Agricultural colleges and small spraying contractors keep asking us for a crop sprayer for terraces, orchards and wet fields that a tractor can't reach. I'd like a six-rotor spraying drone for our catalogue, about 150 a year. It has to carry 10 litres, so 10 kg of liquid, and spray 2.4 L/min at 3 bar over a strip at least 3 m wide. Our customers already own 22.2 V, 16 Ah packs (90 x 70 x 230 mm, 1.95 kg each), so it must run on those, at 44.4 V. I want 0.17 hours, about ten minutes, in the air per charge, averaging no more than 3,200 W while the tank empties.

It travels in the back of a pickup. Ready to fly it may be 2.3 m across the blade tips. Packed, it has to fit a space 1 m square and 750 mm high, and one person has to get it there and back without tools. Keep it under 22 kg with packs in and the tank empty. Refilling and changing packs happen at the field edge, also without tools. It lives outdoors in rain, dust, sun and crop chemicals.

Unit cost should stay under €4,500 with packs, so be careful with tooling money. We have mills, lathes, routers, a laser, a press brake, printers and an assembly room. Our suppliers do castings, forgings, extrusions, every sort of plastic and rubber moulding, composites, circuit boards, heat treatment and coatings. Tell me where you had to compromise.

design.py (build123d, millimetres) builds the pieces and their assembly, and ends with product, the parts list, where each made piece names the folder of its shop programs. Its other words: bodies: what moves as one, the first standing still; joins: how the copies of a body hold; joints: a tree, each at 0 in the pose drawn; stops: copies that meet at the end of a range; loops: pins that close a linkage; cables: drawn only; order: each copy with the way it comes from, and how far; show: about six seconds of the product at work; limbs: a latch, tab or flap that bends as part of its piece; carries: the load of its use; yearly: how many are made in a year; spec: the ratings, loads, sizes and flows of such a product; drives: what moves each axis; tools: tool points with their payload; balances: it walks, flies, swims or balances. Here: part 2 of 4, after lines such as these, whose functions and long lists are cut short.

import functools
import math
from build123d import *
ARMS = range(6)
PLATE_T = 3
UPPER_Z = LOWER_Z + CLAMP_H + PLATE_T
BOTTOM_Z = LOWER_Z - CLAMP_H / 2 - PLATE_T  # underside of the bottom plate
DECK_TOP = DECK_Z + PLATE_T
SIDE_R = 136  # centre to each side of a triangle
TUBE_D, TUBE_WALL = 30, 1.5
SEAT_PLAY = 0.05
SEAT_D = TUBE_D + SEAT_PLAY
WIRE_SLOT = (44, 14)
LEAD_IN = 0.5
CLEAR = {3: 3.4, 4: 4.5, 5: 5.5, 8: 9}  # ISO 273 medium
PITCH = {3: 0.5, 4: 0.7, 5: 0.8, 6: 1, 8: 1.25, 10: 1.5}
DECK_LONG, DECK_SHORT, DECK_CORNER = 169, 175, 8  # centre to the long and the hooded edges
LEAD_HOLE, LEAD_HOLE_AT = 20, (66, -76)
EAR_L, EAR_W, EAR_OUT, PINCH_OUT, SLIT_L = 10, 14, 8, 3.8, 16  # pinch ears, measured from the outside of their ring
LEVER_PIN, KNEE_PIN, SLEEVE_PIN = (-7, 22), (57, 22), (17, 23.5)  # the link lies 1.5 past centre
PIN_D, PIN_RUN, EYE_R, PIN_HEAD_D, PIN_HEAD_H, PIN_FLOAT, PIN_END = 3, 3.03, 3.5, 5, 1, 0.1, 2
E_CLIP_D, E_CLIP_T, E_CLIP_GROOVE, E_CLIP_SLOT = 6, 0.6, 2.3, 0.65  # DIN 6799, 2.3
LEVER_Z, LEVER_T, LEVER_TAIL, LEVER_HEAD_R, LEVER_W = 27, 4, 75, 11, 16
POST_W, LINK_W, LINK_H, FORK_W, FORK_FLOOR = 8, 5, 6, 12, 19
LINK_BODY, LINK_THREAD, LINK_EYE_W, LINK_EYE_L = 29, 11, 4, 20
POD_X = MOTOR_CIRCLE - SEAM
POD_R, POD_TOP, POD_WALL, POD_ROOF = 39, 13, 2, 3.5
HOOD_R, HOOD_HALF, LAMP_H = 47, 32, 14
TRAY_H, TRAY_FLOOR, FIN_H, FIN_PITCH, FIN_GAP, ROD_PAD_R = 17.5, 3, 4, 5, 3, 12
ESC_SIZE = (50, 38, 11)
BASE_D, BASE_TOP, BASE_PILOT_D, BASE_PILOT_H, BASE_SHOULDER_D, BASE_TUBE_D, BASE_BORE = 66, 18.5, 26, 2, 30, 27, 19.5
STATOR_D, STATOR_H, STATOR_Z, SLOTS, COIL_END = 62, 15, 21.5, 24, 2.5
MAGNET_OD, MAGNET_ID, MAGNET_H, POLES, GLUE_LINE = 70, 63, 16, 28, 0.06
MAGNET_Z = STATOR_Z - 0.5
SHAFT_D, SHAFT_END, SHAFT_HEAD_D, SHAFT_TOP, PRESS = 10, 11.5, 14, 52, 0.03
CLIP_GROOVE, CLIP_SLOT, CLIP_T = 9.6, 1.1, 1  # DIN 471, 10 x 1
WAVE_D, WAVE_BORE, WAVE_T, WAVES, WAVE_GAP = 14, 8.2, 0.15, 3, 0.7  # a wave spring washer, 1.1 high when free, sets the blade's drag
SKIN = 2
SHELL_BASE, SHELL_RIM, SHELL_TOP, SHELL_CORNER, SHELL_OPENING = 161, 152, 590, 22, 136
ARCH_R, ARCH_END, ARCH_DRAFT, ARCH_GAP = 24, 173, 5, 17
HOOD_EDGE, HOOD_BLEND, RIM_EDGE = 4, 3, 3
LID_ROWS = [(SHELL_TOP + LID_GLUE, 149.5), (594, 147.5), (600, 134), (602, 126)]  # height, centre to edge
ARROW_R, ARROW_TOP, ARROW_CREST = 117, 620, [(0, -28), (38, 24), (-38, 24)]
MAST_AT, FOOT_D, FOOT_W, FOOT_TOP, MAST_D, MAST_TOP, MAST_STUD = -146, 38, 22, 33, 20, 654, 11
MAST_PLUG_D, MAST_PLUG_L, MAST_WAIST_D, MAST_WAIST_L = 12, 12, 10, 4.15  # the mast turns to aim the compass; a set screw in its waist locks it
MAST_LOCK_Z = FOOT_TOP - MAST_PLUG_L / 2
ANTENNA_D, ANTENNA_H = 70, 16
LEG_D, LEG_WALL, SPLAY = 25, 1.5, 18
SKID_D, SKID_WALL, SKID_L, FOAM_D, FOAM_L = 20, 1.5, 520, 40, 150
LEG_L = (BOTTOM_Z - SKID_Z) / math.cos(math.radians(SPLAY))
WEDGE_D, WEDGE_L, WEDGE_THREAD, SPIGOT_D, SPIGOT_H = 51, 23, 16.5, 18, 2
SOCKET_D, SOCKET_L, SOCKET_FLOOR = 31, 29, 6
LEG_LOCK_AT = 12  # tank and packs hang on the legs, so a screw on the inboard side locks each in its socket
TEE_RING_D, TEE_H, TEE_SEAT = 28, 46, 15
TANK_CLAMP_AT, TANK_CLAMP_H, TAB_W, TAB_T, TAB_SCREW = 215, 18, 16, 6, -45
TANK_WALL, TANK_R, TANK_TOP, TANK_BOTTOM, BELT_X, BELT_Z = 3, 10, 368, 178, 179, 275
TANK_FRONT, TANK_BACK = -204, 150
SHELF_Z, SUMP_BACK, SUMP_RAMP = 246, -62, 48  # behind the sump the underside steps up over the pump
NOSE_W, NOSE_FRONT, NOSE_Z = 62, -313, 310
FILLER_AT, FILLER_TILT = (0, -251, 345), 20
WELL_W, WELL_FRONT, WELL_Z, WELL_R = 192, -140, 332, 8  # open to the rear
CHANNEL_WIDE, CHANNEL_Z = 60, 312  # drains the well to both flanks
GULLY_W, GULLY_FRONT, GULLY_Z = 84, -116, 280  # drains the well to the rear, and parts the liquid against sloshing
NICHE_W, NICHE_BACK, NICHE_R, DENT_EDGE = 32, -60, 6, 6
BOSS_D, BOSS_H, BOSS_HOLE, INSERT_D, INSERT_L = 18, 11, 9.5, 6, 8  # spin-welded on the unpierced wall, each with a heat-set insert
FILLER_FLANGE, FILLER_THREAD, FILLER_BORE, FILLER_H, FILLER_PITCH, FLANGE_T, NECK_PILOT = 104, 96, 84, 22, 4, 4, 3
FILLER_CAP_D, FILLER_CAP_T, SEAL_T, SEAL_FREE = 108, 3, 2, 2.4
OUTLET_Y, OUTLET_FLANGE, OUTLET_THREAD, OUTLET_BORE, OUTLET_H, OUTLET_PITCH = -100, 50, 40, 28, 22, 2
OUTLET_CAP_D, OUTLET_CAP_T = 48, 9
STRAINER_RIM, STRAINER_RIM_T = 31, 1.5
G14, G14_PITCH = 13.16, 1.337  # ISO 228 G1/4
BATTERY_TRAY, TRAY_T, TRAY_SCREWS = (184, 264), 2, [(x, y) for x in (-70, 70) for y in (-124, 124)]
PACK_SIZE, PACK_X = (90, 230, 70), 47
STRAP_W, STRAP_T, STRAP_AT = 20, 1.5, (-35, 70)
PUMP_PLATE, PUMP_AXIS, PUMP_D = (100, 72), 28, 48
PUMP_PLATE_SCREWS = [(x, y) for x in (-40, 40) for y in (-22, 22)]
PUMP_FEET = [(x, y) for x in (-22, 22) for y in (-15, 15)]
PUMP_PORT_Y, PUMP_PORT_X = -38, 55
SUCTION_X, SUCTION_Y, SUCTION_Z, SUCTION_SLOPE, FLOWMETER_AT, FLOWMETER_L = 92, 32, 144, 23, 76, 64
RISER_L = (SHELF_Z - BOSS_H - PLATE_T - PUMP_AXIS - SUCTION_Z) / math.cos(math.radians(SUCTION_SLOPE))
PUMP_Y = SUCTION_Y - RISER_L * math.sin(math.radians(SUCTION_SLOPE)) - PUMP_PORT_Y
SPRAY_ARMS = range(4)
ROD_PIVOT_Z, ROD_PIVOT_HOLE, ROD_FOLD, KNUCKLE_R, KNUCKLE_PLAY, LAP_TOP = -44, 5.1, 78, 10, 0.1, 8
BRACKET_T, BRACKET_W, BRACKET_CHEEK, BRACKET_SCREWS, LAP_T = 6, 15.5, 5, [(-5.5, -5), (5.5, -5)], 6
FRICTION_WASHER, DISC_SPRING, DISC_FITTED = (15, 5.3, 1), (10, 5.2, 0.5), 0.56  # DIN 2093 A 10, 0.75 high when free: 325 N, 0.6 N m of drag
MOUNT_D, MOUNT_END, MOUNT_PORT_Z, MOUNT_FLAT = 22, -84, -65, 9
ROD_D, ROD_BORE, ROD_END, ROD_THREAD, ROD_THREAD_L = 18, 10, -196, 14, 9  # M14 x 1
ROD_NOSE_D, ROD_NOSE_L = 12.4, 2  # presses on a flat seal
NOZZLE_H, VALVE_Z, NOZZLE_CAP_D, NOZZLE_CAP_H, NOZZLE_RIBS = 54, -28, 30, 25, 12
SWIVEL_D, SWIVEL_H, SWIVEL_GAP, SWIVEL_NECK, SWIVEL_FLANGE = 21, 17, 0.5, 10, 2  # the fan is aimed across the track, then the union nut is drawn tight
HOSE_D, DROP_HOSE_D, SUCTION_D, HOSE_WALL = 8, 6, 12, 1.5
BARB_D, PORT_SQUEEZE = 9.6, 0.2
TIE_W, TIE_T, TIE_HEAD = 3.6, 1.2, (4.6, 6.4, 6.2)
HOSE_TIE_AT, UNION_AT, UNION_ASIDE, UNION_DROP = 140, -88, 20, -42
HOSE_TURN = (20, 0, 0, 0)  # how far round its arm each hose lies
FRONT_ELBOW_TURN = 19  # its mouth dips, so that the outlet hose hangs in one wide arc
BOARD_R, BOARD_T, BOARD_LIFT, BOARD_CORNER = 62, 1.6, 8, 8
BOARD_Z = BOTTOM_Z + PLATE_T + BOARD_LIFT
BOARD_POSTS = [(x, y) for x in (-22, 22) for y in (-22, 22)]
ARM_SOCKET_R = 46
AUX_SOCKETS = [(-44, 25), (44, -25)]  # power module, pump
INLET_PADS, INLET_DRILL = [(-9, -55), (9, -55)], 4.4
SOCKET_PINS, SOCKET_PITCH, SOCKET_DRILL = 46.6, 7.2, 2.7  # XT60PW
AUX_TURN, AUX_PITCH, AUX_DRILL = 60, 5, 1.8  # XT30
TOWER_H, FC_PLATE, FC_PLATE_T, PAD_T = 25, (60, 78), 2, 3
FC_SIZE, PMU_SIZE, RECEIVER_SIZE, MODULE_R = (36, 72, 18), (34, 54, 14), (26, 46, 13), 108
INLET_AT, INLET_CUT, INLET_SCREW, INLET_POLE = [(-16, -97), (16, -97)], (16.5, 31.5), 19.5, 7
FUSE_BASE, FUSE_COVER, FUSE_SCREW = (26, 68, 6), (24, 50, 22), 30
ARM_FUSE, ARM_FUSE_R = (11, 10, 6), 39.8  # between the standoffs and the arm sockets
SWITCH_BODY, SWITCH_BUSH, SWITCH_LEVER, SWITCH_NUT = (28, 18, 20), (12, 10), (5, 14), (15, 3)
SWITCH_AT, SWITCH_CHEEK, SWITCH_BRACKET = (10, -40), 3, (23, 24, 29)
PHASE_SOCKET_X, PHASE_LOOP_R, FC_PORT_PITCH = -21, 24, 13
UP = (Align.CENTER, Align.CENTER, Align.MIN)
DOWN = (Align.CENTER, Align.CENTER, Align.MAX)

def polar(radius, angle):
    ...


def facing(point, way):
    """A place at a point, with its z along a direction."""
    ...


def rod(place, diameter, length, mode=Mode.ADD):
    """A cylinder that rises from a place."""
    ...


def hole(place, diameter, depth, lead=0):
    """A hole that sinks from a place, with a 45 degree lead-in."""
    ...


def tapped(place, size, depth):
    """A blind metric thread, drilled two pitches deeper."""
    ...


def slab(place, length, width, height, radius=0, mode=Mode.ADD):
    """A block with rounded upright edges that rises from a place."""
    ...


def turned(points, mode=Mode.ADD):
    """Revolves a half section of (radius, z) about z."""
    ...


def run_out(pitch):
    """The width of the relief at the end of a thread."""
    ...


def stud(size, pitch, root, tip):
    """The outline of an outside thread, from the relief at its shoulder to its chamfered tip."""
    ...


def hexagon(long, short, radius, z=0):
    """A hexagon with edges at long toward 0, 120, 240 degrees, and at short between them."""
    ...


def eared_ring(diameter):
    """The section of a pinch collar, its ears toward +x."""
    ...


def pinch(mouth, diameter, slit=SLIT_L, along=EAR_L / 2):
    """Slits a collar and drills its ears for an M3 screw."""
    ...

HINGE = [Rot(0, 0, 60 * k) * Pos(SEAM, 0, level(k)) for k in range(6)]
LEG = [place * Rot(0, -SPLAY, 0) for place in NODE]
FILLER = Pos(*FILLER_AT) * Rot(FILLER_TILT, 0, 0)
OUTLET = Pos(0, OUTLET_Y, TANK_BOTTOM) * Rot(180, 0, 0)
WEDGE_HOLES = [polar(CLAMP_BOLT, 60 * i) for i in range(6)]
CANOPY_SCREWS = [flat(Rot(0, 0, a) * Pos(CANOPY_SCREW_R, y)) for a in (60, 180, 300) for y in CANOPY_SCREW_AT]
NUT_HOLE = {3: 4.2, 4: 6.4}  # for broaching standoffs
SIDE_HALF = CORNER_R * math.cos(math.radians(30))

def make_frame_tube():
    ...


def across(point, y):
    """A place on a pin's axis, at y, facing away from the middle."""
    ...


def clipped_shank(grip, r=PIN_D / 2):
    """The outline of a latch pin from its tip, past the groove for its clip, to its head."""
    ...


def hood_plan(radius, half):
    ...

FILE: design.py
# ---------------------------------------------------------------- canopy

@functools.cache
def shell_body(inset):
    """The black shell's solid form above the deck, an inset inside its skin."""
    low, high = DECK_TOP - (1 if inset else 0), SHELL_TOP - inset
    lean = (SHELL_BASE - SHELL_RIM) / (SHELL_TOP - DECK_TOP)
    wall = lambda z: SHELL_BASE - inset - lean * (z - DECK_TOP)
    radius, slope = ARCH_R - HOOD_EDGE, math.tan(math.radians(ARCH_DRAFT))
    with BuildPart() as hood:  # over an upper tube, where it leaves the shell
        with BuildSketch(Plane.XZ):
            with Locations((SIDE_R, UPPER_Z)):
                Circle(radius)
            x, z = polar(radius, ARCH_DRAFT)
            foot = x + slope * (UPPER_Z + z - BOTTOM_Z)
            Polygon((SIDE_R - foot, BOTTOM_Z), (SIDE_R + foot, BOTTOM_Z), (SIDE_R + x, UPPER_Z + z), (SIDE_R - x, UPPER_Z + z), align=None)
        extrude(amount=SIDE_HALF, both=True)
        for a in (-60, 60):
            split(bisect_by=Plane(origin=(*polar(ARCH_END - HOOD_EDGE, a), DECK_TOP), z_dir=(*polar(1, a), lean)), keep=Keep.BOTTOM)
        offset(amount=HOOD_EDGE - inset, kind=Kind.ARC)
        split(bisect_by=Plane.XY.offset(low))
    with BuildPart() as body:
        extrude(hexagon(wall(low), wall(low), SHELL_CORNER - inset + wall(low) - wall(high), low), high - low, taper=math.degrees(math.atan(lean)))
        fillet(body.edges().group_by(Axis.Z)[-1], RIM_EDGE - inset)
        with PolarLocations(0, 3):
            add(hood.part)
        fillet([edge for edge in body.edges(Select.NEW) if edge.center().Z > low + 1], HOOD_BLEND + inset)
    return body.part


def make_canopy_shell():
    with BuildPart() as shell:
        add(shell_body(0))
        extrude(hexagon(DECK_LONG, DECK_SHORT, DECK_CORNER, DECK_TOP), SKIN)
        add(shell_body(SKIN), mode=Mode.SUBTRACT)
        extrude(hexagon(SHELL_OPENING, SHELL_OPENING, SHELL_CORNER, SHELL_TOP), -2 * SKIN, mode=Mode.SUBTRACT)
        for a in (0, 120, 240):
            with BuildSketch(Plane.XZ.rotated((0, 0, a))):
                with Locations((SIDE_R, UPPER_Z - ARCH_R)):
                    SlotCenterToCenter(2 * ARCH_R, 2 * ARCH_GAP, rotation=90)
            extrude(amount=SIDE_HALF, both=True, mode=Mode.SUBTRACT)
        for p in CANOPY_SCREWS:
            hole(Pos(*p, DECK_TOP + SKIN), CLEAR[3], SKIN)
    return shell.part


@functools.cache
def lid_body(inset, skirt=0):
    """The white lid's solid form with its arrow, an inset inside its skin."""
    (z0, r0), (z1, r1) = LID_ROWS[:2]
    rows = [(z0 - skirt, r0 + skirt * (r0 - r1) / (z1 - z0)), *LID_ROWS[1:]]
    slants = [math.atan2(a[1] - b[1], b[0] - a[0]) for a, b in zip(rows, rows[1:])] + [math.pi / 2]
    skin = [(rows[0][0], rows[0][1] - inset / math.cos(slants[0]))]
    for (z, r), a, b in zip(rows[1:], slants, slants[1:]):
        reach = inset / math.cos((b - a) / 2)
        skin.append((z - reach * math.sin((a + b) / 2), r - reach * math.cos((a + b) / 2)))
    foot = [Vector(*polar(ARROW_R, a), rows[-1][0] - inset * 1.04) for a in (270, 30, 150)]
    crest = [Vector(*p, ARROW_TOP - inset * 1.04) for p in ARROW_CREST]
    with BuildPart() as body:
        loft([hexagon(r, r, SHELL_CORNER - inset, z) for z, r in skin], ruled=True)
        ConvexPolyhedron([*foot, *crest, Vector(0, 0, z0 + 1)], align=Align.NONE)
    return body.part


def make_canopy_lid():
    with BuildPart() as lid:
        add(lid_body(0))
        add(lid_body(SKIN, 1), mode=Mode.SUBTRACT)
    return lid.part


FOOT_MOUTH = Location(Plane(origin=(0, FOOT_W / 2, 0), x_dir=(0, 0, -1), z_dir=(0, 1, 0)))
MAST_LOCK = facing((MAST_D / 2 + 2, 0, MAST_LOCK_Z), (1, 0, 0))


def make_mast_foot():
    with BuildPart() as foot:
        with BuildSketch() as section:
            add(eared_ring(FOOT_D))
            Rectangle(FOOT_TOP, MAST_D + 4, align=(Align.MAX, Align.CENTER), mode=Mode.ADD)
            fillet([v for v in section.vertices() if -FOOT_TOP + 1 < v.X < 0 and abs(v.Y) > 1], 5)
            fillet(section.vertices().group_by(Axis.X)[0], 1.5)
        extrude(section.sketch.moved(FOOT_MOUTH), -FOOT_W)
        hole(FOOT_MOUTH, SEAT_D, FOOT_W, LEAD_IN)
        pinch(FOOT_MOUTH, FOOT_D, FOOT_W, FOOT_W / 2)
        hole(Pos(0, 0, FOOT_TOP), MAST_PLUG_D + SEAT_PLAY, MAST_PLUG_L + 1, LEAD_IN)
        hole(MAST_LOCK, 4, MAST_D / 2)
    return foot.part


def mast_section():
    low, high, r = FOOT_TOP, MAST_TOP - UPPER_Z, MAST_D / 2
    plug, end, below, above = MAST_PLUG_D / 2, low - MAST_PLUG_L, MAST_LOCK_Z - MAST_WAIST_L / 2, MAST_LOCK_Z + MAST_WAIST_L / 2
    waist = [(plug, below), (MAST_WAIST_D / 2, below), (MAST_WAIST_D / 2, above), (plug, above)]
    return [(0, end), (plug - LEAD_IN, end), (plug, end + LEAD_IN), *waist, (plug, low), (r, low), (r, high), *stud(8, PITCH[8], high, high + MAST_STUD), (0, high + MAST_STUD)]


def make_mast():
    with BuildPart() as mast:
        turned(mast_section())
    return mast.part


# ---------------------------------------------------------------- landing gear

WEDGE_FACE = Rot(0, -SPLAY, 0) * Pos(0, 0, -WEDGE_L) * Rot(180, 0, 0)
SOCKET_MOUTH = Pos(0, 0, -WEDGE_L - SOCKET_L) * Rot(180, 0, 0)
LEG_LOCK = SOCKET_MOUTH * facing((-SOCKET_D / 2, 0, -LEG_LOCK_AT), (-1, 0, 0))
TEE_MOUTH = Pos(0, 0, TEE_H) * Rot(0, 0, 180)
TEE_W = SOCKET_D + 4
TEE_RING = Location(Plane(origin=(0, -TEE_W / 2, 0), x_dir=(-1, 0, 0), z_dir=(0, -1, 0)))
TANK_CLAMP_MOUTH = Pos(0, 0, TANK_CLAMP_H / 2) * Rot(0, 0, 90)


def make_leg_wedge():
    with BuildPart() as wedge:
        Cylinder(WEDGE_D / 2, 2 * WEDGE_L, align=DOWN)
        split(bisect_by=Plane(WEDGE_FACE), keep=Keep.BOTTOM)
        hole(WEDGE_FACE, SPIGOT_D + SEAT_PLAY, SPIGOT_H + 0.5, LEAD_IN)
        tapped(WEDGE_FACE, 8, WEDGE_THREAD)
        for p in WEDGE_HOLES:
            tapped(Pos(*p), 4, 11)
    return wedge.part


def make_leg_socket():
    with BuildPart() as socket:
        hole_end = Pos(0, 0, -WEDGE_L)
        rod(hole_end * Rot(180, 0, 0), SOCKET_D, SOCKET_L)
        rod(hole_end, SPIGOT_D, SPIGOT_H)
        extrude(eared_ring(SOCKET_D).moved(SOCKET_MOUTH), -EAR_L)
        hole(SOCKET_MOUTH, LEG_D + SEAT_PLAY, SOCKET_L - SOCKET_FLOOR, LEAD_IN)
        hole(SOCKET_MOUTH, CLEAR[8], 2 * SOCKET_L)
        pinch(SOCKET_MOUTH, SOCKET_D)
        hole(LEG_LOCK, 3, 5)
    return socket.part


def make_leg():
    with BuildPart() as leg:
        with BuildSketch(Plane.XY.offset(-WEDGE_L - SOCKET_FLOOR)):
            Circle(LEG_D / 2)
            Circle(LEG_D / 2 - LEG_WALL, mode=Mode.SUBTRACT)
        extrude(amount=WEDGE_L + SOCKET_FLOOR + TEE_SEAT - LEG_L)
        hole(LEG_LOCK, CLEAR[3], SOCKET_D / 2)
    return leg.part


def make_skid_tee():
    half = SOCKET_D / 2
    with BuildPart() as tee:
        extrude(eared_ring(TEE_RING_D).moved(TEE_RING), -TEE_W)
        with BuildSketch(Plane.XZ):  # saddle
            Polygon((0, 0), (TEE_RING_D / 2, 0), (half, TEE_SEAT - 3), (half, TEE_SEAT), (-half, TEE_SEAT), (-half, 0), align=None)
        extrude(amount=TEE_W / 2, both=True)
        extrude(eared_ring(SOCKET_D).moved(TEE_MOUTH), TEE_SEAT - TEE_H)
        with Locations((-half, 0, TEE_H - EAR_L)):
            Box(2 * EAR_OUT, TEE_W, TEE_H - EAR_L - TEE_SEAT + 1, align=(Align.MAX, Align.CENTER, Align.MAX), mode=Mode.SUBTRACT)
        hole(TEE_MOUTH, LEG_D + SEAT_PLAY, TEE_H - TEE_SEAT, LEAD_IN)
        hole(TEE_RING, SKID_D + SEAT_PLAY, TEE_W, LEAD_IN)
        pinch(TEE_MOUTH, SOCKET_D)
        pinch(TEE_RING, TEE_RING_D, TEE_W, TEE_W / 2)
    return tee.part


def make_skid():
    with BuildPart() as skid:
        with BuildSketch(Plane.XZ):
            Circle(SKID_D / 2)
            Circle(SKID_D / 2 - SKID_WALL, mode=Mode.SUBTRACT)
        extrude(amount=SKID_L / 2, both=True)
    return skid.part


def make_skid_sleeve():
    with BuildPart() as sleeve:
        with BuildSketch():
            Circle(FOAM_D / 2)
            Circle(SKID_D / 2, mode=Mode.SUBTRACT)
        extrude(amount=-FOAM_L)
    return sleeve.part


def make_tank_clamp():
    top = TANK_CLAMP_H / 2
    with BuildPart() as clamp:
        extrude(eared_ring(SOCKET_D).moved(TANK_CLAMP_MOUTH), -TANK_CLAMP_H)
        with BuildSketch(Plane.XY.offset(top)) as tab:
            Circle(SOCKET_D / 2)
            with Locations((TAB_SCREW / 2, 0)):
                SlotCenterToCenter(-TAB_SCREW, TAB_W)
            fillet([v for v in tab.vertices() if -SOCKET_D / 2 < v.X < 0], 3.2)
        extrude(amount=-TAB_T)
        hole(TANK_CLAMP_MOUTH, LEG_D + SEAT_PLAY, TANK_CLAMP_H, LEAD_IN)
        hole(Pos(TAB_SCREW, 0, top), CLEAR[5], TAB_T)
        pinch(TANK_CLAMP_MOUTH, SOCKET_D, TANK_CLAMP_H, top)
    return clamp.part


# ---------------------------------------------------------------- tank

LEDGES = [leg * Pos(TAB_SCREW, 0, -TANK_CLAMP_AT + TANK_CLAMP_H / 2 - TAB_T - BOSS_H) for leg in LEG]
TRAY_BOSSES = [Pos(*p, WELL_Z) for p in TRAY_SCREWS]
PUMP_BOSSES = [facing((x, PUMP_Y + y, SHELF_Z), (0, 0, -1)) for x, y in PUMP_PLATE_SCREWS]
BOSSES = LEDGES + TRAY_BOSSES + PUMP_BOSSES
TANK_HOLES = [(FILLER, FILLER_BORE + 2 * NECK_PILOT + 0.5), (OUTLET, OUTLET_BORE + 2 * NECK_PILOT + 0.5)]
# Facets as a point and the way that they face; each is mirrored across the middle.
BODY_FACETS = [((0, 0, TANK_TOP), (0, 0, 1)), ((0, 0, TANK_BOTTOM), (0, 0, -1)), ((0, TANK_FRONT, 0), (0, -1, 0)), ((0, TANK_BACK, 0), (0, 1, 0)),
               ((BELT_X, 0, BELT_Z), (10, 0, 2.7)), ((BELT_X, 0, BELT_Z), (10, 0, -6.5)), ((58, 0, TANK_BOTTOM), (5.8, 0, -10)),
               ((160, -124, 0), (1, -1, 0)), ((160, -124, BELT_Z + 5), (10, -10, -3)), ((0, -178, 200), (0, -10, -2.6)),
               ((0, -135, TANK_BOTTOM), (0, -5, -10)), ((165, 125, 0), (1, 1, 0)), ((165, 125, BELT_Z), (10, 10, -6))]
NOSE_FACETS = [((0, 0, TANK_TOP), (0, 0, 1)), (FILLER_AT, (0, -math.sin(math.radians(FILLER_TILT)), math.cos(math.radians(FILLER_TILT)))), ((NOSE_W, -276, 0), (10, -4, 0)),
               ((0, NOSE_FRONT, 0), (0, -1, 0)), ((NOSE_W, -276, 0), (1, -1, 0)), ((0, NOSE_FRONT, NOSE_Z), (0, -8, -10)), ((NOSE_W, -276, NOSE_Z), (10, -6.5, -4.5)), ((0, -150, 0), (0, 1, 0))]
STEP_FACETS = [((0, 0, SHELF_Z), (0, 0, 1)), ((0, SUMP_BACK, TANK_BOTTOM), (0, -math.sin(math.radians(SUMP_RAMP)), math.cos(math.radians(SUMP_RAMP))))]


def faceted(facets, inset):
    """A body bounded by facets, with edges of radius TANK_R, an inset inside its skin."""
    with BuildPart() as body:
        Box(1000, 1000, 1000)
        for point, way in facets:
            for hand in {1, -1} if way[0] else {1}:
                normal = Vector(hand * way[0], *way[1:]).normalized()
                split(bisect_by=Plane(origin=Vector(hand * point[0], *point[1:]) - normal * TANK_R, z_dir=normal), keep=Keep.BOTTOM)
        offset(amount=TANK_R - inset, kind=Kind.ARC)
    return body.part


def dent(place, length, width, radius, inset):
    """Sinks a round-cornered, drafted hollow down to a place, an inset deeper and wider."""
    with BuildPart() as tool:
        with BuildSketch(Plane.XY.offset(radius)):
            Rectangle(length - 2 * radius, width - 2 * radius)
        extrude(amount=130, taper=-3)
        offset(amount=radius + inset, kind=Kind.ARC)
    add(tool.part.moved(place), mode=Mode.SUBTRACT)


@functools.cache
def tank_body(inset):
    to_rear = lambda front, z: (Pos(0, front + TANK_BACK + 50, z), 2 * TANK_BACK + 100)
    (well, well_l), (gully, gully_l) = to_rear(WELL_FRONT, WELL_Z), to_rear(GULLY_FRONT, GULLY_Z)
    with BuildPart() as body:
        add(faceted(BODY_FACETS, inset))
        add(faceted(NOSE_FACETS, inset))
        add(faceted(STEP_FACETS, -inset), mode=Mode.SUBTRACT)
        fillet(body.edges(Select.NEW), DENT_EDGE + 2 - inset)
        hollows = [((well, WELL_W, well_l, WELL_R), DENT_EDGE + 2), ((Pos(0, 0, CHANNEL_Z), 3 * BELT_X, CHANNEL_WIDE, WELL_R), DENT_EDGE + 1), ((gully, GULLY_W, gully_l, WELL_R), DENT_EDGE)]
        hollows += [((ledge * Pos(NICHE_BACK - TAB_SCREW + 40, 0, 0), 80, NICHE_W, NICHE_R), DENT_EDGE) for ledge in LEDGES]
        for hollow, edge in hollows:
            dent(*hollow, inset)
            fillet(body.edges(Select.NEW), edge - inset)
    return body.part


def make_tank():
    with BuildPart() as tank:
        add(tank_body(0))
        add(tank_body(TANK_WALL), mode=Mode.SUBTRACT)
        for place, diameter in TANK_HOLES:
            hole(place * Pos(0, 0, 1), diameter, TANK_WALL + 2)
    return tank.part


def tank_boss_section():
    r, bore = BOSS_D / 2, INSERT_D / 2
    return [(0, 0), (r, 0), (r, BOSS_H - 1), (r - 1, BOSS_H), (bore, BOSS_H), (bore, BOSS_H - BOSS_HOLE), (0, BOSS_H - BOSS_HOLE)]


def make_tank_boss():
    with BuildPart() as boss:
        turned(tank_boss_section())
    return boss.part


def neck_section(flange, thread, pitch, bore, height, recess=0):
    """A threaded neck, spin-welded by its flange to the tank; a recess in its mouth takes a strainer's rim."""
    pilot, floor = bore / 2 + NECK_PILOT, height - STRAINER_RIM_T
    lip = [(recess / 2, height), (recess / 2, floor), (bore / 2, floor)] if recess else [(bore / 2, height)]
    return [(bore / 2, -TANK_WALL), (pilot, -TANK_WALL), (pilot, 0), (flange / 2, 0), (flange / 2, FLANGE_T), *stud(thread, pitch, FLANGE_T, height), *lip]


def make_filler_neck():
    with BuildPart() as neck:
        turned(neck_section(FILLER_FLANGE, FILLER_THREAD, FILLER_PITCH, FILLER_BORE, FILLER_H))
    return neck.part


def make_outlet_neck():
    with BuildPart() as neck:
        turned(neck_section(OUTLET_FLANGE, OUTLET_THREAD, OUTLET_PITCH, OUTLET_BORE, OUTLET_H, STRAINER_RIM))
    return neck.part


FILLER_CAP_TOP = FILLER_H + SEAL_T + FILLER_CAP_T
OUTLET_CAP_TOP = OUTLET_H + SEAL_T + OUTLET_CAP_T
CAP_MOUTH, FILLER_RELIEF, OUTLET_RELIEF = 7, 6, 4.15
FILLER_START = FLANGE_T + run_out(FILLER_PITCH)  # where both threads begin: the cap is off in three turns
GRIP_D, GRIP_H, GRIP_BAR = 84, 8, 12
VENT_WELL, VENT_STEM, VENT_HOLE, VENT_HOLES = 9, 3, 1.5, [(0, -3.2), (0, 3.2)]  # an umbrella valve lets air in and no liquid out


def cap_thread(thread, floor, relief, start=CAP_MOUTH):
    """The outline of a cap's inside thread, from the relief that holds its seal to its mouth."""
    r = thread / 2
    skirt = [(r + 0.3, start), (r + 0.3, CAP_MOUTH)] if start > CAP_MOUTH else []
    return [(r + 0.3, floor), (r + 0.3, floor - relief), (r, floor - relief), (r, start), *skirt]


def filler_cap_section():
    r, top = FILLER_CAP_D / 2, FILLER_CAP_TOP + GRIP_H
    return [*cap_thread(FILLER_THREAD, FILLER_H + SEAL_T, FILLER_RELIEF, FILLER_START), (r - 1, CAP_MOUTH), (r, CAP_MOUTH + 1), (r, top - 5), (r - 5, top), (0, top), (0, FILLER_H + SEAL_T)]


def make_filler_cap():
    with BuildPart() as cap:
        turned(filler_cap_section())
        with BuildSketch(Plane.XY.offset(FILLER_CAP_TOP)) as wells:  # finger wells each side of the grip
            Circle(GRIP_D / 2)
            Rectangle(GRIP_BAR, GRIP_D, mode=Mode.SUBTRACT)
            Circle(GRIP_BAR + 2, mode=Mode.SUBTRACT)
            fillet(wells.vertices(), 5.5)
        extrude(amount=GRIP_H, mode=Mode.SUBTRACT)
        hole(Pos(0, 0, FILLER_CAP_TOP + GRIP_H), VENT_WELL, GRIP_H)
        hole(Pos(0, 0, FILLER_CAP_TOP), VENT_STEM, FILLER_CAP_T)
        for p in VENT_HOLES:
            hole(Pos(*p, FILLER_CAP_TOP), VENT_HOLE, FILLER_CAP_T)
    return cap.part


def outlet_cap_section():
    r = OUTLET_CAP_D / 2
    return [*cap_thread(OUTLET_THREAD, OUTLET_H + SEAL_T, OUTLET_RELIEF), (r, CAP_MOUTH), (r, OUTLET_CAP_TOP - 2), (r - 2, OUTLET_CAP_TOP), (G14 / 2, OUTLET_CAP_TOP), (G14 / 2, OUTLET_H + SEAL_T)]


def make_outlet_cap():
    with BuildPart() as cap:
        turned(outlet_cap_section())
    return cap.part


def make_battery_tray():
    with BuildPart() as tray:
        with BuildSketch():
            RectangleRounded(*BATTERY_TRAY, 12)
            with GridLocations(2 * PACK_X, 26, 2, 8):
                SlotOverall(60, 10, mode=Mode.SUBTRACT)
            with Locations(*[(0, y) for y in STRAP_AT]):
                RectangleRounded(2 * PACK_X - PACK_SIZE[0], STRAP_W + 6, 1.9, mode=Mode.SUBTRACT)
            with Locations(*TRAY_SCREWS):
                Circle(CLEAR[5] / 2, mode=Mode.SUBTRACT)
        extrude(amount=TRAY_T)
    return tray.part


def make_pump_plate():
    with BuildPart() as plate:
        with BuildSketch():
            RectangleRounded(*PUMP_PLATE, 10)
            RectangleRounded(24, 48, 8, mode=Mode.SUBTRACT)
            for points, size in ((PUMP_PLATE_SCREWS, 5), (PUMP_FEET, 4)):
                with Locations(*points):
                    Circle(CLEAR[size] / 2, mode=Mode.SUBTRACT)
        extrude(amount=-PLATE_T)
    return plate.part


# ---------------------------------------------------------------- nozzle rods

BRACKET_TOP = -TRAY_H - FIN_H
LAP_Y = FRICTION_WASHER[2] / 2  # the two faces of the hinge lie so far each side of the middle
MOUNT_TOP, MOUNT_SHOULDER = ROD_PIVOT_Z + LAP_TOP, ROD_PIVOT_Z - KNUCKLE_R - KNUCKLE_PLAY
ROD_PIVOT = (0, ROD_PIVOT_Z)
MOUNT_PORT = facing((0, MOUNT_FLAT, MOUNT_PORT_Z), (0, 1, 0))
MOUNT_THREAD_L = ROD_THREAD_L + 2
SEAL_DEPTH, SEAL_ROOM = ROD_THREAD_L + ROD_NOSE_L + SEAL_T, ROD_THREAD - 1  # the floor of a rod's socket


def make_rod_bracket():
    """The mount's shoulder meets one corner of the cheek with the rod upright, and its flank with the rod folded."""
    back, foot = LAP_Y + BRACKET_CHEEK, BRACKET_TOP - BRACKET_T
    tangent, stop = (Vector(ROD_PIVOT) + Vector(x, z).rotate(Axis.Z, -ROD_FOLD) for x, z in ((0, -KNUCKLE_R), (1 - KNUCKLE_R, -KNUCKLE_R - KNUCKLE_PLAY)))
    with BuildPart() as bracket:
        with BuildSketch(Plane.XZ.offset(-back)):
            with Locations(ROD_PIVOT):
                Circle(KNUCKLE_R)
            Polygon((stop.X, BRACKET_TOP), stop, tangent, (0, ROD_PIVOT_Z - KNUCKLE_R), (KNUCKLE_R, MOUNT_SHOULDER), (KNUCKLE_R, BRACKET_TOP), align=None)
        extrude(amount=BRACKET_W)
        with Locations((0, LAP_Y, foot)):
            Box(4 * KNUCKLE_R, BRACKET_W, 4 * KNUCKLE_R, align=(Align.CENTER, Align.MAX, Align.MAX), mode=Mode.SUBTRACT)
        hole(across(ROD_PIVOT, back), ROD_PIVOT_HOLE, BRACKET_CHEEK)
        for p in BRACKET_SCREWS:
            hole(Pos(*p, BRACKET_TOP), CLEAR[3], BRACKET_T)
    return bracket.part


def rod_mount_section():
    r, thread, room = MOUNT_D / 2, ROD_THREAD / 2, SEAL_ROOM / 2
    return [(thread, MOUNT_END), (r - 1, MOUNT_END), (r, MOUNT_END + 1), (r, MOUNT_TOP - 1), (r - 1, MOUNT_TOP), (0, MOUNT_TOP), (0, MOUNT_PORT_Z + 4), (3, MOUNT_PORT_Z + 4),
            (3, MOUNT_END + SEAL_DEPTH), (room, MOUNT_END + SEAL_DEPTH), (room, MOUNT_END + MOUNT_THREAD_L), (thread, MOUNT_END + MOUNT_THREAD_L)]


def make_rod_mount():
    with BuildPart() as mount:
        turned(rod_mount_section())
        with Locations((0, MOUNT_FLAT, MOUNT_PORT_Z)):
            Box(MOUNT_D, 5, 16, align=(Align.CENTER, Align.MIN, Align.CENTER), mode=Mode.SUBTRACT)
        hole(MOUNT_PORT, 6, MOUNT_FLAT)
        for y, side in ((-LAP_Y, Align.MIN), (-LAP_Y - LAP_T, Align.MAX)):  # the two faces of its lap
            with Locations((0, y, MOUNT_SHOULDER)):
                Box(MOUNT_D + 2, MOUNT_D, MOUNT_D, align=(Align.CENTER, side, Align.MIN), mode=Mode.SUBTRACT)
        hole(across(ROD_PIVOT, -LAP_Y - LAP_T), ROD_PIVOT_HOLE, LAP_T)
    return mount.part


def nozzle_rod_section():
    def end(root, way):
        tip, nose = root + way * ROD_THREAD_L, root + way * (ROD_THREAD_L + ROD_NOSE_L)
        return [(ROD_D / 2, root), *stud(ROD_THREAD, 1, root, tip)[:-1], (ROD_NOSE_D / 2, tip), (ROD_NOSE_D / 2, nose), (ROD_BORE / 2, nose)]

    return [*end(ROD_END, -1)[::-1], *end(MOUNT_END, 1)]


def make_nozzle_rod():
    with BuildPart() as tube:
        turned(nozzle_rod_section())
    return tube.part


SWITCH_SEAT = Location(Plane(origin=(SWITCH_AT[0], 0, SWITCH_AT[1]), x_dir=(0, 1, 0), z_dir=(1, 0, 0)))


def make_switch_bracket():
    """It hangs the safety switch on the pad that carries a nozzle rod on other arms."""
    length, width, height = SWITCH_BRACKET
    with BuildPart() as bracket:
        with Locations((SWITCH_AT[0] + SWITCH_CHEEK, 0, BRACKET_TOP)):
            Box(length, width, height, align=(Align.MAX, Align.CENTER, Align.MAX))
        with Locations((SWITCH_AT[0], 0, BRACKET_TOP - BRACKET_T)):
            Box(2 * length, 2 * width, height, align=(Align.MAX, Align.CENTER, Align.MAX), mode=Mode.SUBTRACT)
        hole(SWITCH_SEAT * Pos(0, 0, SWITCH_CHEEK), SWITCH_BUSH[0] + 0.2, SWITCH_CHEEK)
        for p in BRACKET_SCREWS:
            hole(Pos(*p, BRACKET_TOP), CLEAR[3], BRACKET_T)
    return bracket.part


# ---------------------------------------------------------------- boards

def make_distribution_board():
    with BuildPart() as board:
        extrude(hexagon(BOARD_R, BOARD_R, BOARD_CORNER), BOARD_T)
        with Locations(*BOARD_POSTS):
            Hole(1.6)
        with Locations(*INLET_PADS):
            Hole(INLET_DRILL / 2)
        with PolarLocations(SOCKET_PINS, len(ARMS)):
            with GridLocations(0, SOCKET_PITCH, 1, 2):
                Hole(SOCKET_DRILL / 2)
        with Locations(*[Pos(*p) * Rot(0, 0, AUX_TURN) for p in AUX_SOCKETS]):
            with GridLocations(AUX_PITCH, 0, 2, 1):
                Hole(AUX_DRILL / 2)
    return board.part


def make_controller_plate():
    with BuildPart() as plate:
        with BuildSketch():
            RectangleRounded(*FC_PLATE, 8)
            with Locations(*BOARD_POSTS):
                Circle(CLEAR[3] / 2, mode=Mode.SUBTRACT)
        extrude(amount=FC_PLATE_T)
    return plate.part

# ---------------------------------------------------------------- bought parts

CAP_HEADS = {3: (5.5, 3, 2.5), 4: (7, 4, 3), 8: (13, 8, 6)}  # ISO 4762: head, height, key
LOCK_NUTS = {4: (7, 3.2, 5), 5: (8, 4.7, 6.2)}  # ISO 10511: flats, height of the hexagon, height
LOW_HEADS = {4: (7, 2.8, 2.5)}  # DIN 7984
BUTTON_HEADS = {3: (5.7, 1.65, 2), 4: (7.6, 2.2, 2.5), 5: (9.5, 2.75, 3)}  # ISO 7380
NUT_SHANK, DECK_NUT, CANOPY_NUT = 1.5, (4, 8.7, 8), (3, 5.6, 4)  # thread, body, height


def screw(size, length, head, height, key, crown):
    with BuildPart() as part:
        turned([(0, -length), (size / 2 - 0.4, -length), (size / 2, 0.4 - length), (size / 2, 0), (head / 2, 0), *crown, (0, height)])
        with BuildSketch(Plane.XY.offset(height)):
            RegularPolygon(key / 2, 6, major_radius=False)
        extrude(amount=-0.55 * height, mode=Mode.SUBTRACT)
    return part.part


@functools.cache
def cap_screw(size, length):
    head, height, key = CAP_HEADS[size]
    return screw(size, length, head, height, key, [(head / 2, 0.9 * height), (0.45 * head, height)])


def low_screw(size, length):
    head, height, key = LOW_HEADS[size]
    return screw(size, length, head, height, key, [(head / 2, 0.9 * height), (0.45 * head, height)])


@functools.cache
def button_screw(size, length):
    head, height, key = BUTTON_HEADS[size]
    return screw(size, length, head, height, key, [(head / 2, 0.15 * height), (0.4 * head, 0.6 * height), (0.22 * head, height)])


def ring(outside, bore, height, z=0):
    with BuildPart() as part:
        turned([(bore / 2, z), (outside / 2, z), (outside / 2, z + height), (bore / 2, z + height)])
    return part.part


def hexagonal(flats, bore, height, stud_length=0):
    """A nut or standoff."""
    with BuildPart() as part:
        with BuildSketch():
            RegularPolygon(flats / 2, 6, major_radius=False)
        extrude(amount=height)
        hole(Pos(0, 0, height), bore, min(height, 8))
        if stud_length:
            rod(Rot(180, 0, 0), bore, stud_length)
    return part.part


def lock_nut(size):
    flats, shoulder, height = LOCK_NUTS[size]
    with BuildPart() as nut:
        add(hexagonal(flats, size, shoulder))
        turned([(size / 2, shoulder), (0.47 * flats, shoulder), (0.4 * flats, height), (size / 2, height)])
    return nut.part


def broaching_standoff(size, body, height):
    """Its knurled shank cuts into a laminate; the screw draws the body onto the plate."""
    with BuildPart() as nut:
        turned([(size / 2, -NUT_SHANK), (NUT_HOLE[size] / 2, -NUT_SHANK), (NUT_HOLE[size] / 2, 0), (body / 2, 0), (body / 2, height), (size / 2, height)])
    return nut.part


def make_lever_pin():
    with BuildPart() as pin:
        turned([*clipped_shank(LEVER_W), (PIN_HEAD_D / 2, PIN_HEAD_H - 0.3), (PIN_HEAD_D / 2 - 0.3, PIN_HEAD_H), (0, PIN_HEAD_H)])
    return pin.part


def make_e_clip():
    with BuildPart() as clip:
        with BuildSketch():
            Circle(E_CLIP_D / 2)
            Circle(E_CLIP_GROOVE / 2, mode=Mode.SUBTRACT)
            Polygon((0, -0.6), (E_CLIP_D / 2, -1.4), (E_CLIP_D / 2, 1.4), (0, 0.6), align=None, mode=Mode.SUBTRACT)
        extrude(amount=E_CLIP_T)
    return clip.part


def make_link_eye():
    """Its shank points to -x."""
    with BuildPart() as eye:
        Cylinder(LINK_H / 2, LINK_EYE_W)
        rod(facing((0, 0, 0), (-1, 0, 0)), 3, LINK_EYE_L)
        Hole(PIN_RUN / 2)
    return eye.part


def set_screw(size, length, key):
    with BuildPart() as part:
        turned([(0, -length), (size / 2 - 0.45, -length), (size / 2, 0.45 - length), (size / 2, 0), (0, 0)])
        with BuildSketch():
            RegularPolygon(key / 2, 6, major_radius=False)
        extrude(amount=-0.4 * length, mode=Mode.SUBTRACT)
    return part.part


def make_wave_washer():
    rise = (WAVE_GAP - WAVE_T) / 2
    rims = [Edge.make_spline([(*polar(d / 2, a), rise + rise * math.cos(math.radians(WAVES * a))) for a in range(0, 360, 10)], periodic=True) for d in (WAVE_BORE, WAVE_D)]
    with BuildPart() as washer:
        extrude(Face.make_surface_from_curves(*rims), amount=WAVE_T, dir=(0, 0, 1))
    return washer.part


def make_disc_spring():
    outside, bore, thickness = DISC_SPRING
    with BuildPart() as spring:
        turned([(outside / 2, 0), (outside / 2, thickness), (bore / 2, DISC_FITTED), (bore / 2, DISC_FITTED - thickness)])
    return spring.part


def make_lead_grommet():
    groove, bore, top = LEAD_HOLE / 2, LEAD_HOLE / 2 - 2.5, PLATE_T + 2
    with BuildPart() as grommet:
        turned([(bore, -2), (groove - 0.5, -2), (groove + 0.8, 0), (groove, 0), (groove, PLATE_T), (groove + 2.5, PLATE_T), (groove + 2.5, top - 0.8), (groove + 1.7, top), (bore + 0.4, top), (bore, top - 0.4)])
    return grommet.part


def make_slot_edging():
    """A strip of U section round the wire slot of a frame tube."""
    lip, skin = 2, 0.8
    with BuildPart() as edging:
        with BuildSketch(Plane.YZ):
            SlotOverall(*(size + 2 * lip for size in WIRE_SLOT))
            SlotOverall(*(size - 2 * skin for size in WIRE_SLOT), mode=Mode.SUBTRACT)
        extrude(amount=-TUBE_D)
        with BuildSketch(Plane.XZ):
            Circle(TUBE_D / 2 + skin)
            Circle(TUBE_D / 2 - TUBE_WALL - skin, mode=Mode.SUBTRACT)
        extrude(amount=WIRE_SLOT[0], both=True, mode=Mode.INTERSECT)
        add(make_frame_tube(), mode=Mode.SUBTRACT)
    return edging.part


def make_circlip():
    inner = CLIP_GROOVE / 2
    with BuildPart() as clip:
        with BuildSketch():
            with Locations((0, 0.36)):
                Circle(inner + 1.44)
            with Locations((0, -inner - 1)):
                RectangleRounded(8.4, 3.6, 1)
            Circle(inner, mode=Mode.SUBTRACT)
            Rectangle(2.4, 12, align=(Align.CENTER, Align.MAX), mode=Mode.SUBTRACT)
        extrude(amount=CLIP_T)
    return clip.part


def make_stator():
    with BuildPart() as stator:
        with BuildSketch(Plane.XY.offset(STATOR_Z)):
            Circle(STATOR_D / 2)
            Circle((BASE_TUBE_D + GLUE_LINE) / 2, mode=Mode.SUBTRACT)
            with PolarLocations(STATOR_D / 2 - 5, SLOTS, 180 / SLOTS):
                Rectangle(11, 3, mode=Mode.SUBTRACT)
        extrude(amount=STATOR_H)
    return stator.part


def make_winding():
    """The coils' end turns above and below the stack, and their sides in its slots."""
    inner, outer = STATOR_D / 2 - 10, STATOR_D / 2 - 2
    with BuildPart() as winding:
        for z in (STATOR_Z - COIL_END, STATOR_Z + STATOR_H):
            add(ring(2 * outer, 2 * inner - 1, COIL_END, z))
        with BuildSketch(Plane.XY.offset(STATOR_Z)):
            with PolarLocations((inner + outer) / 2, SLOTS, 180 / SLOTS):
                Rectangle(outer - inner - 0.5, 2.8)
        extrude(amount=STATOR_H)
    return winding.part


def make_magnet_ring():
    with BuildPart() as magnets:
        with BuildSketch(Plane.XY.offset(MAGNET_Z)):
            Circle(MAGNET_OD / 2)
            Circle(MAGNET_ID / 2, mode=Mode.SUBTRACT)
            with PolarLocations(MAGNET_ID / 2, POLES):
                Rectangle(4, 1.2, mode=Mode.SUBTRACT)
        extrude(amount=MAGNET_H)
    return magnets.part


def potted(size, radius=3):
    """A potted or cased electronics module."""
    with BuildPart() as module:
        slab(Pos(), *size, radius)
        chamfer(module.edges().group_by(Axis.Z)[-1], 1)
    return module.part


def make_damping_pad():
    with BuildPart() as pad:
        slab(Pos(), FC_SIZE[0] - 2, FC_SIZE[1] - 2, PAD_T, 4)
    return pad.part


def make_lamp():
    with BuildPart() as lamp:
        with BuildSketch():
            add(hood_plan(HOOD_R - 1, HOOD_HALF - 3))
            Circle(POD_R + GLUE_LINE, mode=Mode.SUBTRACT)
        extrude(amount=-LAMP_H)
    return lamp.part


def make_antenna():
    r = ANTENNA_D / 2
    with BuildPart() as antenna:
        turned([(0, 0), (r - 9, 0), (r, 5), (r, 10), (r - 4, 14), (r - 9, ANTENNA_H - 0.8), (r - 9.5, ANTENNA_H - 1.6), (r - 10, ANTENNA_H - 0.6), (0, ANTENNA_H)])
        hole(Rot(180, 0, 0), 8, MAST_STUD + 2)
    return antenna.part


def make_skid_plug():
    bore = SKID_D / 2 - SKID_WALL
    ribs = [p for z in (-3, -7, -11) for p in ((bore - 0.5, z), (bore + 0.4, z), (bore + 0.4, z - 1.5), (bore - 0.5, z - 3))]
    with BuildPart() as plug:
        turned([(0, 3), (FOAM_D / 2 - 4, 3), (FOAM_D / 2 - 2, 0), (bore - 0.5, 0), *ribs, (bore - 1, -15), (bore - 2.5, -15), (bore - 2.5, 0), (0, 0)])
    return plug.part


def make_vent_valve():
    stem = VENT_STEM / 2
    with BuildPart() as valve:
        turned([(0, -1.5), (3, -1.2), (6, -0.4), (6, 0), (stem, 0), (stem, FILLER_CAP_T), (stem + 0.5, FILLER_CAP_T), (1, FILLER_CAP_T + 3), (0, FILLER_CAP_T + 3)])
    return valve.part


def make_strainer():
    rim = STRAINER_RIM / 2 - 0.15
    with BuildPart() as strainer:
        turned([(9, 0), (rim, 0), (rim, 0.4 - STRAINER_RIM_T), (rim - 0.4, -STRAINER_RIM_T), (10.5, -STRAINER_RIM_T), (10.5, -36), (0, -36), (0, -34.5), (9, -34.5)])
        with Locations((0, 0, -20)):
            with PolarLocations(10, 8):
                Box(4, 3, 24, mode=Mode.SUBTRACT)  # behind these windows lies the mesh
    return strainer.part


def make_battery():
    length = PACK_SIZE[1]
    with BuildPart() as pack:
        Box(*PACK_SIZE, align=UP)
        fillet(pack.edges(), 6)
        for way in (1, -1):  # end caps with a sunk panel
            slab(Location(Plane(origin=(0, way * length / 2, PACK_SIZE[2] / 2), x_dir=(1, 0, 0), z_dir=(0, way, 0))), 66, 50, -1.5, 12, Mode.SUBTRACT)
    return pack.part


def make_battery_strap():
    wide, high = PACK_SIZE[0], PACK_SIZE[2] + TRAY_T
    with BuildPart() as strap:
        with BuildSketch(Plane.XZ) as loop:
            with Locations((0, high / 2)):
                Rectangle(wide + 2 * STRAP_T, high + 2 * STRAP_T)
            fillet(loop.vertices().group_by(Axis.Y)[-1], 6 + STRAP_T)
            offset(amount=-STRAP_T, mode=Mode.SUBTRACT)
        extrude(amount=STRAP_W / 2, both=True)
    return strap.part


PUMP_BELL_AT, PUMP_BELL_L = 6, 36


def make_pump():
    axis = lambda y: facing((0, y, -PUMP_AXIS), (0, 1, 0))
    with BuildPart() as pump:
        slab(Pos(), 56, 42, -8, 5)
        rod(axis(-20), PUMP_D, 70)
        slab(Location(Plane(origin=(0, PUMP_PORT_Y - 14, -PUMP_AXIS), x_dir=(1, 0, 0), z_dir=(0, 1, 0))), 54, 50, 33, 9)
        ports = facing((-PUMP_PORT_X, PUMP_PORT_Y, -PUMP_AXIS), (1, 0, 0))
        rod(ports, BARB_D, 2 * PUMP_PORT_X)
        rod(ports, HOSE_D + 7, 2 * PUMP_PORT_X - 20)
        rod(ports, 6.5, 2 * PUMP_PORT_X, Mode.SUBTRACT)
        rod(ports, HOSE_D - PORT_SQUEEZE, GRIP_DEPTH, Mode.SUBTRACT)
        rod(axis(PUMP_BELL_AT - 0.2), PUMP_D - 5, PUMP_BELL_L + 0.4, Mode.SUBTRACT)
        rod(axis(-16), 8.1, 24, Mode.SUBTRACT)
        for p in PUMP_FEET:
            hole(Pos(*p), 4, 8)
    return pump.part


def make_pump_rotor():
    with BuildPart() as rotor:
        turned([(0, -15), (4, -15), (4, PUMP_BELL_AT), (PUMP_D / 2 - 3, PUMP_BELL_AT), (PUMP_D / 2 - 3, PUMP_BELL_AT + PUMP_BELL_L), (0, PUMP_BELL_AT + PUMP_BELL_L)])
    return rotor.part


COLLET_H, GRIP_DEPTH, ELBOW_REACH, OUTLET_PORT_H, ROD_PORT_H, BARB_GRIP = 3, 14, 27, 17, 14, 11


def port(place, hose, length):
    """A push-in port that reaches from a fitting's middle to its mouth."""
    rod(place * Pos(0, 0, -length), hose + 7, length)
    rod(place, hose + 3, 1.5)
    rod(place * Pos(0, 0, 1.5), hose + 6, COLLET_H - 1.5)  # release collet


def port_bore(place, hose, length):
    hole(place * Pos(0, 0, COLLET_H), hose - PORT_SQUEEZE, COLLET_H + min(GRIP_DEPTH, length - 2))
    hole(place, hose - 2 * HOSE_WALL, length + 1)


def fitting(ports, ball=0):
    with BuildPart() as part:
        if ball:
            Sphere(ball / 2)
        for p in ports:
            port(*p)
        for p in ports:
            port_bore(*p)
    return part.part


ELBOW_PORTS = [(facing((ELBOW_REACH, 0, 0), (1, 0, 0)), SUCTION_D, ELBOW_REACH), (facing((0, ELBOW_REACH, 0), (0, 1, 0)), SUCTION_D, ELBOW_REACH)]
TEE_PORTS = [(facing((x * 20, y * 20, 0), (x, y, 0)), HOSE_D, 20) for x, y in ((1, 0), (-1, 0), (0, -1))]
SPLITTER_PORTS = [(facing((0, 22, 0), (0, 1, 0)), HOSE_D, 24), *[(facing((x, -22, 0), (0, -1, 0)), HOSE_D, 24) for x in (-7.2, 7.2)]]
REDUCER_PORTS = [(facing((-17, 0, 0), (-1, 0, 0)), HOSE_D, 17), (facing((17, 0, 0), (1, 0, 0)), DROP_HOSE_D, 17)]
OUTLET_PORT = Pos(0, 0, OUTLET_PORT_H)


def make_splitter():
    with BuildPart() as splitter:
        add(fitting(SPLITTER_PORTS))
        rod(facing((-9, 0, 0), (1, 0, 0)), 4, 18, Mode.SUBTRACT)
    return splitter.part


def make_outlet_fitting():
    with BuildPart() as part:
        add(hexagonal(19, 8, 5.5))
        rod(Rot(180, 0, 0), G14, 7)
        port(OUTLET_PORT, SUCTION_D, OUTLET_PORT_H - 5.5)
        port_bore(OUTLET_PORT, SUCTION_D, OUTLET_PORT_H)
        hole(OUTLET_PORT, 8, 30)
    return part.part


def make_rod_fitting():
    with BuildPart() as part:
        add(hexagonal(12, 3, 4, 0))
        rod(Pos(0, 0, 4), 11.8, ROD_PORT_H - 4)
        rod(Rot(180, 0, 0), 6, 5)
        hole(Pos(0, 0, ROD_PORT_H), DROP_HOSE_D, 11)
        hole(Pos(0, 0, ROD_PORT_H), 3, 30)
    return part.part


def make_flowmeter():
    with BuildPart() as meter:
        rod(Pos(0, 0, -FLOWMETER_L / 2), BARB_D, FLOWMETER_L)
        rod(facing((-11, 4, 0), (1, 0, 0)), 34, 22)
        with Locations(Plane.YZ.offset(-4)):
            with Locations((4, 0)):
                with GridLocations(25, 25, 2, 2):
                    Cylinder(4, 15, align=UP)
        rod(Pos(0, 0, -FLOWMETER_L / 2), 6.5, FLOWMETER_L, Mode.SUBTRACT)
    return meter.part


def hose(path, diameter=SUCTION_D):
    with BuildPart() as part:
        with BuildSketch(Plane(origin=path @ 0, z_dir=path % 0)):
            Circle(diameter / 2)
            Circle(diameter / 2 - HOSE_WALL, mode=Mode.SUBTRACT)
        sweep(path=path)
    return part.part


def make_nozzle_nut():
    """A union nut, captive on the nozzle body's flange."""
    r, lip = SWIVEL_D / 2, -SEAL_DEPTH - SWIVEL_FLANGE
    with BuildPart() as nut:
        turned([(ROD_THREAD / 2, -SWIVEL_GAP), (r, -SWIVEL_GAP), (r, 2 - SWIVEL_H), (r - 2, -SWIVEL_H), (SWIVEL_NECK / 2 + 0.1, -SWIVEL_H), (SWIVEL_NECK / 2 + 0.1, lip), (SEAL_ROOM / 2, lip),
                (SEAL_ROOM / 2, -MOUNT_THREAD_L), (ROD_THREAD / 2, -MOUNT_THREAD_L)])
        with Locations((0, 0, -SWIVEL_H / 2)):
            with PolarLocations(r, 6):
                Box(2, 2, SWIVEL_H - 6)  # grip ribs
    return nut.part


def make_nozzle_body():
    valve = facing((0, 0, VALVE_Z), (-1, 0, 0))
    with BuildPart() as body:
        flange, neck, lip, top = SEAL_ROOM / 2 - 0.1, SWIVEL_NECK / 2, -SEAL_DEPTH - SWIVEL_FLANGE, -SWIVEL_H - SWIVEL_GAP
        turned([(0, -SEAL_DEPTH), (flange, -SEAL_DEPTH), (flange, lip), (neck, lip), (neck, top), (10, top), (11, top - 1), (11, -38), (8.5, -40), (8.5, -NOZZLE_H - 8), (0, -NOZZLE_H - 8)])
        rod(valve, 19, 18)
        with BuildSketch(Plane(valve).offset(18)):  # cap of the anti-drip valve
            Circle(14)
            with PolarLocations(15, 8):
                Circle(2.5, mode=Mode.SUBTRACT)
        extrude(amount=14)
        rod(valve * Pos(0, 0, 32), 16, 9)
        hole(Pos(), 6, NOZZLE_H + 8)
    return body.part


def make_nozzle_cap():
    r = NOZZLE_CAP_D / 2
    with BuildPart() as cap:
        turned([(8.5, 0), (r - 1, 0), (r, -1), (r, -12), (11, -15), (10, -NOZZLE_CAP_H + 4), (6, -NOZZLE_CAP_H + 4), (5, -NOZZLE_CAP_H), (0.7, -NOZZLE_CAP_H), (0.7, 3 - NOZZLE_CAP_H), (3, 6 - NOZZLE_CAP_H), (3, -8), (8.5, -8)])
        with Locations((0, 0, -7)):
            with PolarLocations(r, NOZZLE_RIBS):
                Box(2, 2.5, 10)  # grip ribs
        hole(Pos(), 17, 8)
        hole(Pos(), 6, 15)
    return cap.part


HOSE_DROP = -(TUBE_D + HOSE_D) / 2


def cable_tie(tube, lead):
    """Drawn tight round a tube along z, and a lead that lies on it toward -y."""
    span, slant = (tube + lead) / 2, math.degrees(math.asin((tube - lead) / (tube + lead)))
    with BuildPart() as tie:
        with BuildSketch():
            with Locations((tube / 2 + 0.1, 0)):
                Rectangle(*TIE_HEAD[:2], align=(Align.MIN, Align.CENTER))
        extrude(amount=TIE_HEAD[2] / 2, both=True)
        with BuildSketch():
            for grow, mode in ((TIE_T, Mode.ADD), (0, Mode.SUBTRACT)):
                (x0, y0), (x1, y1) = polar(tube / 2 + grow, -slant), polar(lead / 2 + grow, -slant)
                Circle(tube / 2 + grow, mode=mode)
                with Locations((0, -span)):
                    Circle(lead / 2 + grow, mode=mode)
                Polygon((x0, y0), (-x0, y0), (-x1, y1 - span), (x1, y1 - span), align=None, mode=mode)
        extrude(amount=TIE_W / 2, both=True)
    return tie.part


def socket(size, cavity, depth):
    """A keyed power socket, its mouth up."""
    with BuildPart() as part:
        extrude(keyed(*size[:2]), size[2])
        extrude(keyed(*cavity).moved(Pos(0, 0, size[2])), -depth, mode=Mode.SUBTRACT)
    return part.part


def plug(size, cavity, depth):
    """The plug for such a socket, its shoulder on z = 0."""
    with BuildPart() as part:
        extrude(keyed(*size[:2]), size[2])
        extrude(keyed(cavity[0] + PRESS, cavity[1] + PRESS), 0.5 - depth)
    return part.part


def keyed(length, width):
    with BuildSketch() as outline:
        Rectangle(length, width)
        chamfer(outline.vertices().group_by(Axis.X)[-1], width / 3)
    return outline.sketch


XT30, XT60, QS8 = ((10.2, 5.2, 11), (8.6, 3.8), 6), ((15.6, 8.2, 16), (13.6, 6.4), 7), ((30, 15, 24), (27, 12), 12)
MR60, GH = ((20, 8, 14), (18, 6), 7), ((8, 4.5, 4), (7, 3.6), 4.5)
INLET_FLANGE_T = 5
FC_PORTS = [Location(Plane(origin=(x * FC_SIZE[0] / 2, i * FC_PORT_PITCH, FC_SIZE[2] / 2), x_dir=(0, 1, 0), z_dir=(x, 0, 0)))
            for x, i in ((1, 2), (-1, 2), (-1, 0), (-1, -2), (1, -2), (1, 0), (-1, 1), (-1, -1), (1, -1))]  # six arms, power module, antenna, pump
FC_PORTS += [Location(Plane(origin=(6, y * FC_SIZE[1] / 2, FC_SIZE[2] / 2), x_dir=(1, 0, 0), z_dir=(0, y, 0))) for y in (1, -1)]  # receiver, flowmeter
FC_PORTS += [Location(Plane(origin=(FC_SIZE[0] / 2, FC_PORT_PITCH, FC_SIZE[2] / 2), x_dir=(0, 1, 0), z_dir=(1, 0, 0)))]  # safety switch


def make_battery_socket():
    with BuildPart() as part:
        add(socket(*QS8))
        slab(Pos(), 2 * INLET_SCREW + 8, 19, INLET_FLANGE_T, 4)
        for x in (-INLET_SCREW, INLET_SCREW):
            hole(Pos(x, 0, INLET_FLANGE_T), 3, INLET_FLANGE_T)
    return part.part


def make_flight_controller():
    with BuildPart() as controller:
        add(potted(FC_SIZE, 5))
        for place in FC_PORTS:
            extrude(keyed(*GH[1]).moved(place), -GH[2], mode=Mode.SUBTRACT)
    return controller.part


def make_fuse_holder():
    with BuildPart() as holder:
        slab(Pos(), *FUSE_COVER, 4)
        fillet(holder.edges().group_by(Axis.Z)[-1], 2)
        slab(Pos(), *FUSE_BASE, 6)
        for y in (-FUSE_SCREW, FUSE_SCREW):
            hole(Pos(0, y, FUSE_BASE[2]), CLEAR[4], FUSE_BASE[2])
    return holder.part


def make_arm_fuse():
    with BuildPart() as fuse:
        slab(Pos(), *ARM_FUSE)
    return fuse.part


def make_safety_switch():
    """Its lever has to be pulled before it tips."""
    with BuildPart() as switch:
        slab(Pos(), *SWITCH_BODY[:2], -SWITCH_BODY[2], 2)
        rod(Pos(), *SWITCH_BUSH)
        rod(Pos(0, 0, SWITCH_BUSH[1] - 2) * Rot(10, 0, 0), *SWITCH_LEVER)
    return switch.part

# ---------------------------------------------------------------- plumbing and electrics: places

TRAY_Z = WELL_Z + BOSS_H
PUMP_PLATE_AT = Pos(0, PUMP_Y, SHELF_Z - BOSS_H)
PUMP = PUMP_PLATE_AT * Pos(0, 0, -PLATE_T)
PUMP_ROTOR = PUMP * facing((0, 0, -PUMP_AXIS), (0, 1, 0))
OUTLET_FITTING = OUTLET * Pos(0, 0, OUTLET_CAP_TOP)
SUCTION = Pos(SUCTION_X, SUCTION_Y, SUCTION_Z) * Rot(SUCTION_SLOPE, 0, 0) * Rot(0, 0, 180)  # y runs down through the flowmeter
REAR_ELBOW = SUCTION * Rot(0, -90, 0)
PUMP_ELBOW = SUCTION * Pos(0, 0, RISER_L) * Rot(-90, 0, 0)
FRONT_ELBOW = SUCTION * Pos(0, (SUCTION_Y - OUTLET_Y) / math.cos(math.radians(SUCTION_SLOPE)), 0) * Rot(180, 0, 0) * Rot(0, -FRONT_ELBOW_TURN, 0)
FLOWMETER = SUCTION * Location(Plane(origin=(0, FLOWMETER_AT, 0), x_dir=(-1, 0, 0), z_dir=(0, 1, 0)))
HOSE_TEE = Pos(-90, 104, 204)
SPLITTERS = [Pos(x, 52, 218) for x in (200, -200)]
ARM_HOSES = [HINGE[k] * Rot(HOSE_TURN[k], 0, 0) for k in SPRAY_ARMS]
REDUCER = Pos(POD_X + UNION_AT, UNION_ASIDE, UNION_DROP) * Rot(0, 0, 15) * Rot(0, 15, 0)
PUMP_OUTLET = PUMP * facing((-PUMP_PORT_X, PUMP_PORT_Y, -PUMP_AXIS), (-1, 0, 0))
ARM_SOCKETS = [Rot(0, 0, 60 * k + 60) * Location(Plane(origin=(ARM_SOCKET_R, 0, BOARD_Z + BOARD_T + XT60[0][1] / 2), x_dir=(0, 1, 0), z_dir=(1, 0, 0))) for k in range(6)]
AUX = [Pos(*p, BOARD_Z + BOARD_T) * Rot(0, 0, AUX_TURN) for p in AUX_SOCKETS]
INLETS = [Pos(*p, BOTTOM_Z + PLATE_T + INLET_FLANGE_T) * Rot(180, 0, 0) * Rot(0, 0, math.copysign(90, p[0])) for p in INLET_AT]
FC_Z = BOARD_Z + BOARD_T + TOWER_H
FC = Pos(0, 0, FC_Z + FC_PLATE_T + PAD_T)
PHASE_SOCKET = Location(Plane(origin=(PHASE_SOCKET_X, 0, TRAY_FLOOR - TRAY_H + ESC_SIZE[2] + MR60[0][1] / 2), x_dir=(0, 1, 0), z_dir=(1, 0, 0)))
LINK = Location(Plane(origin=(SLEEVE_PIN[0], 0, SLEEVE_PIN[1]), x_dir=(KNEE_PIN[0] - SLEEVE_PIN[0], 0, KNEE_PIN[1] - SLEEVE_PIN[1]), z_dir=(0, 1, 0)))
PMU, RECEIVER = (Rot(0, 0, a) * Pos(MODULE_R, 0, DECK_TOP) for a in (180, 60))
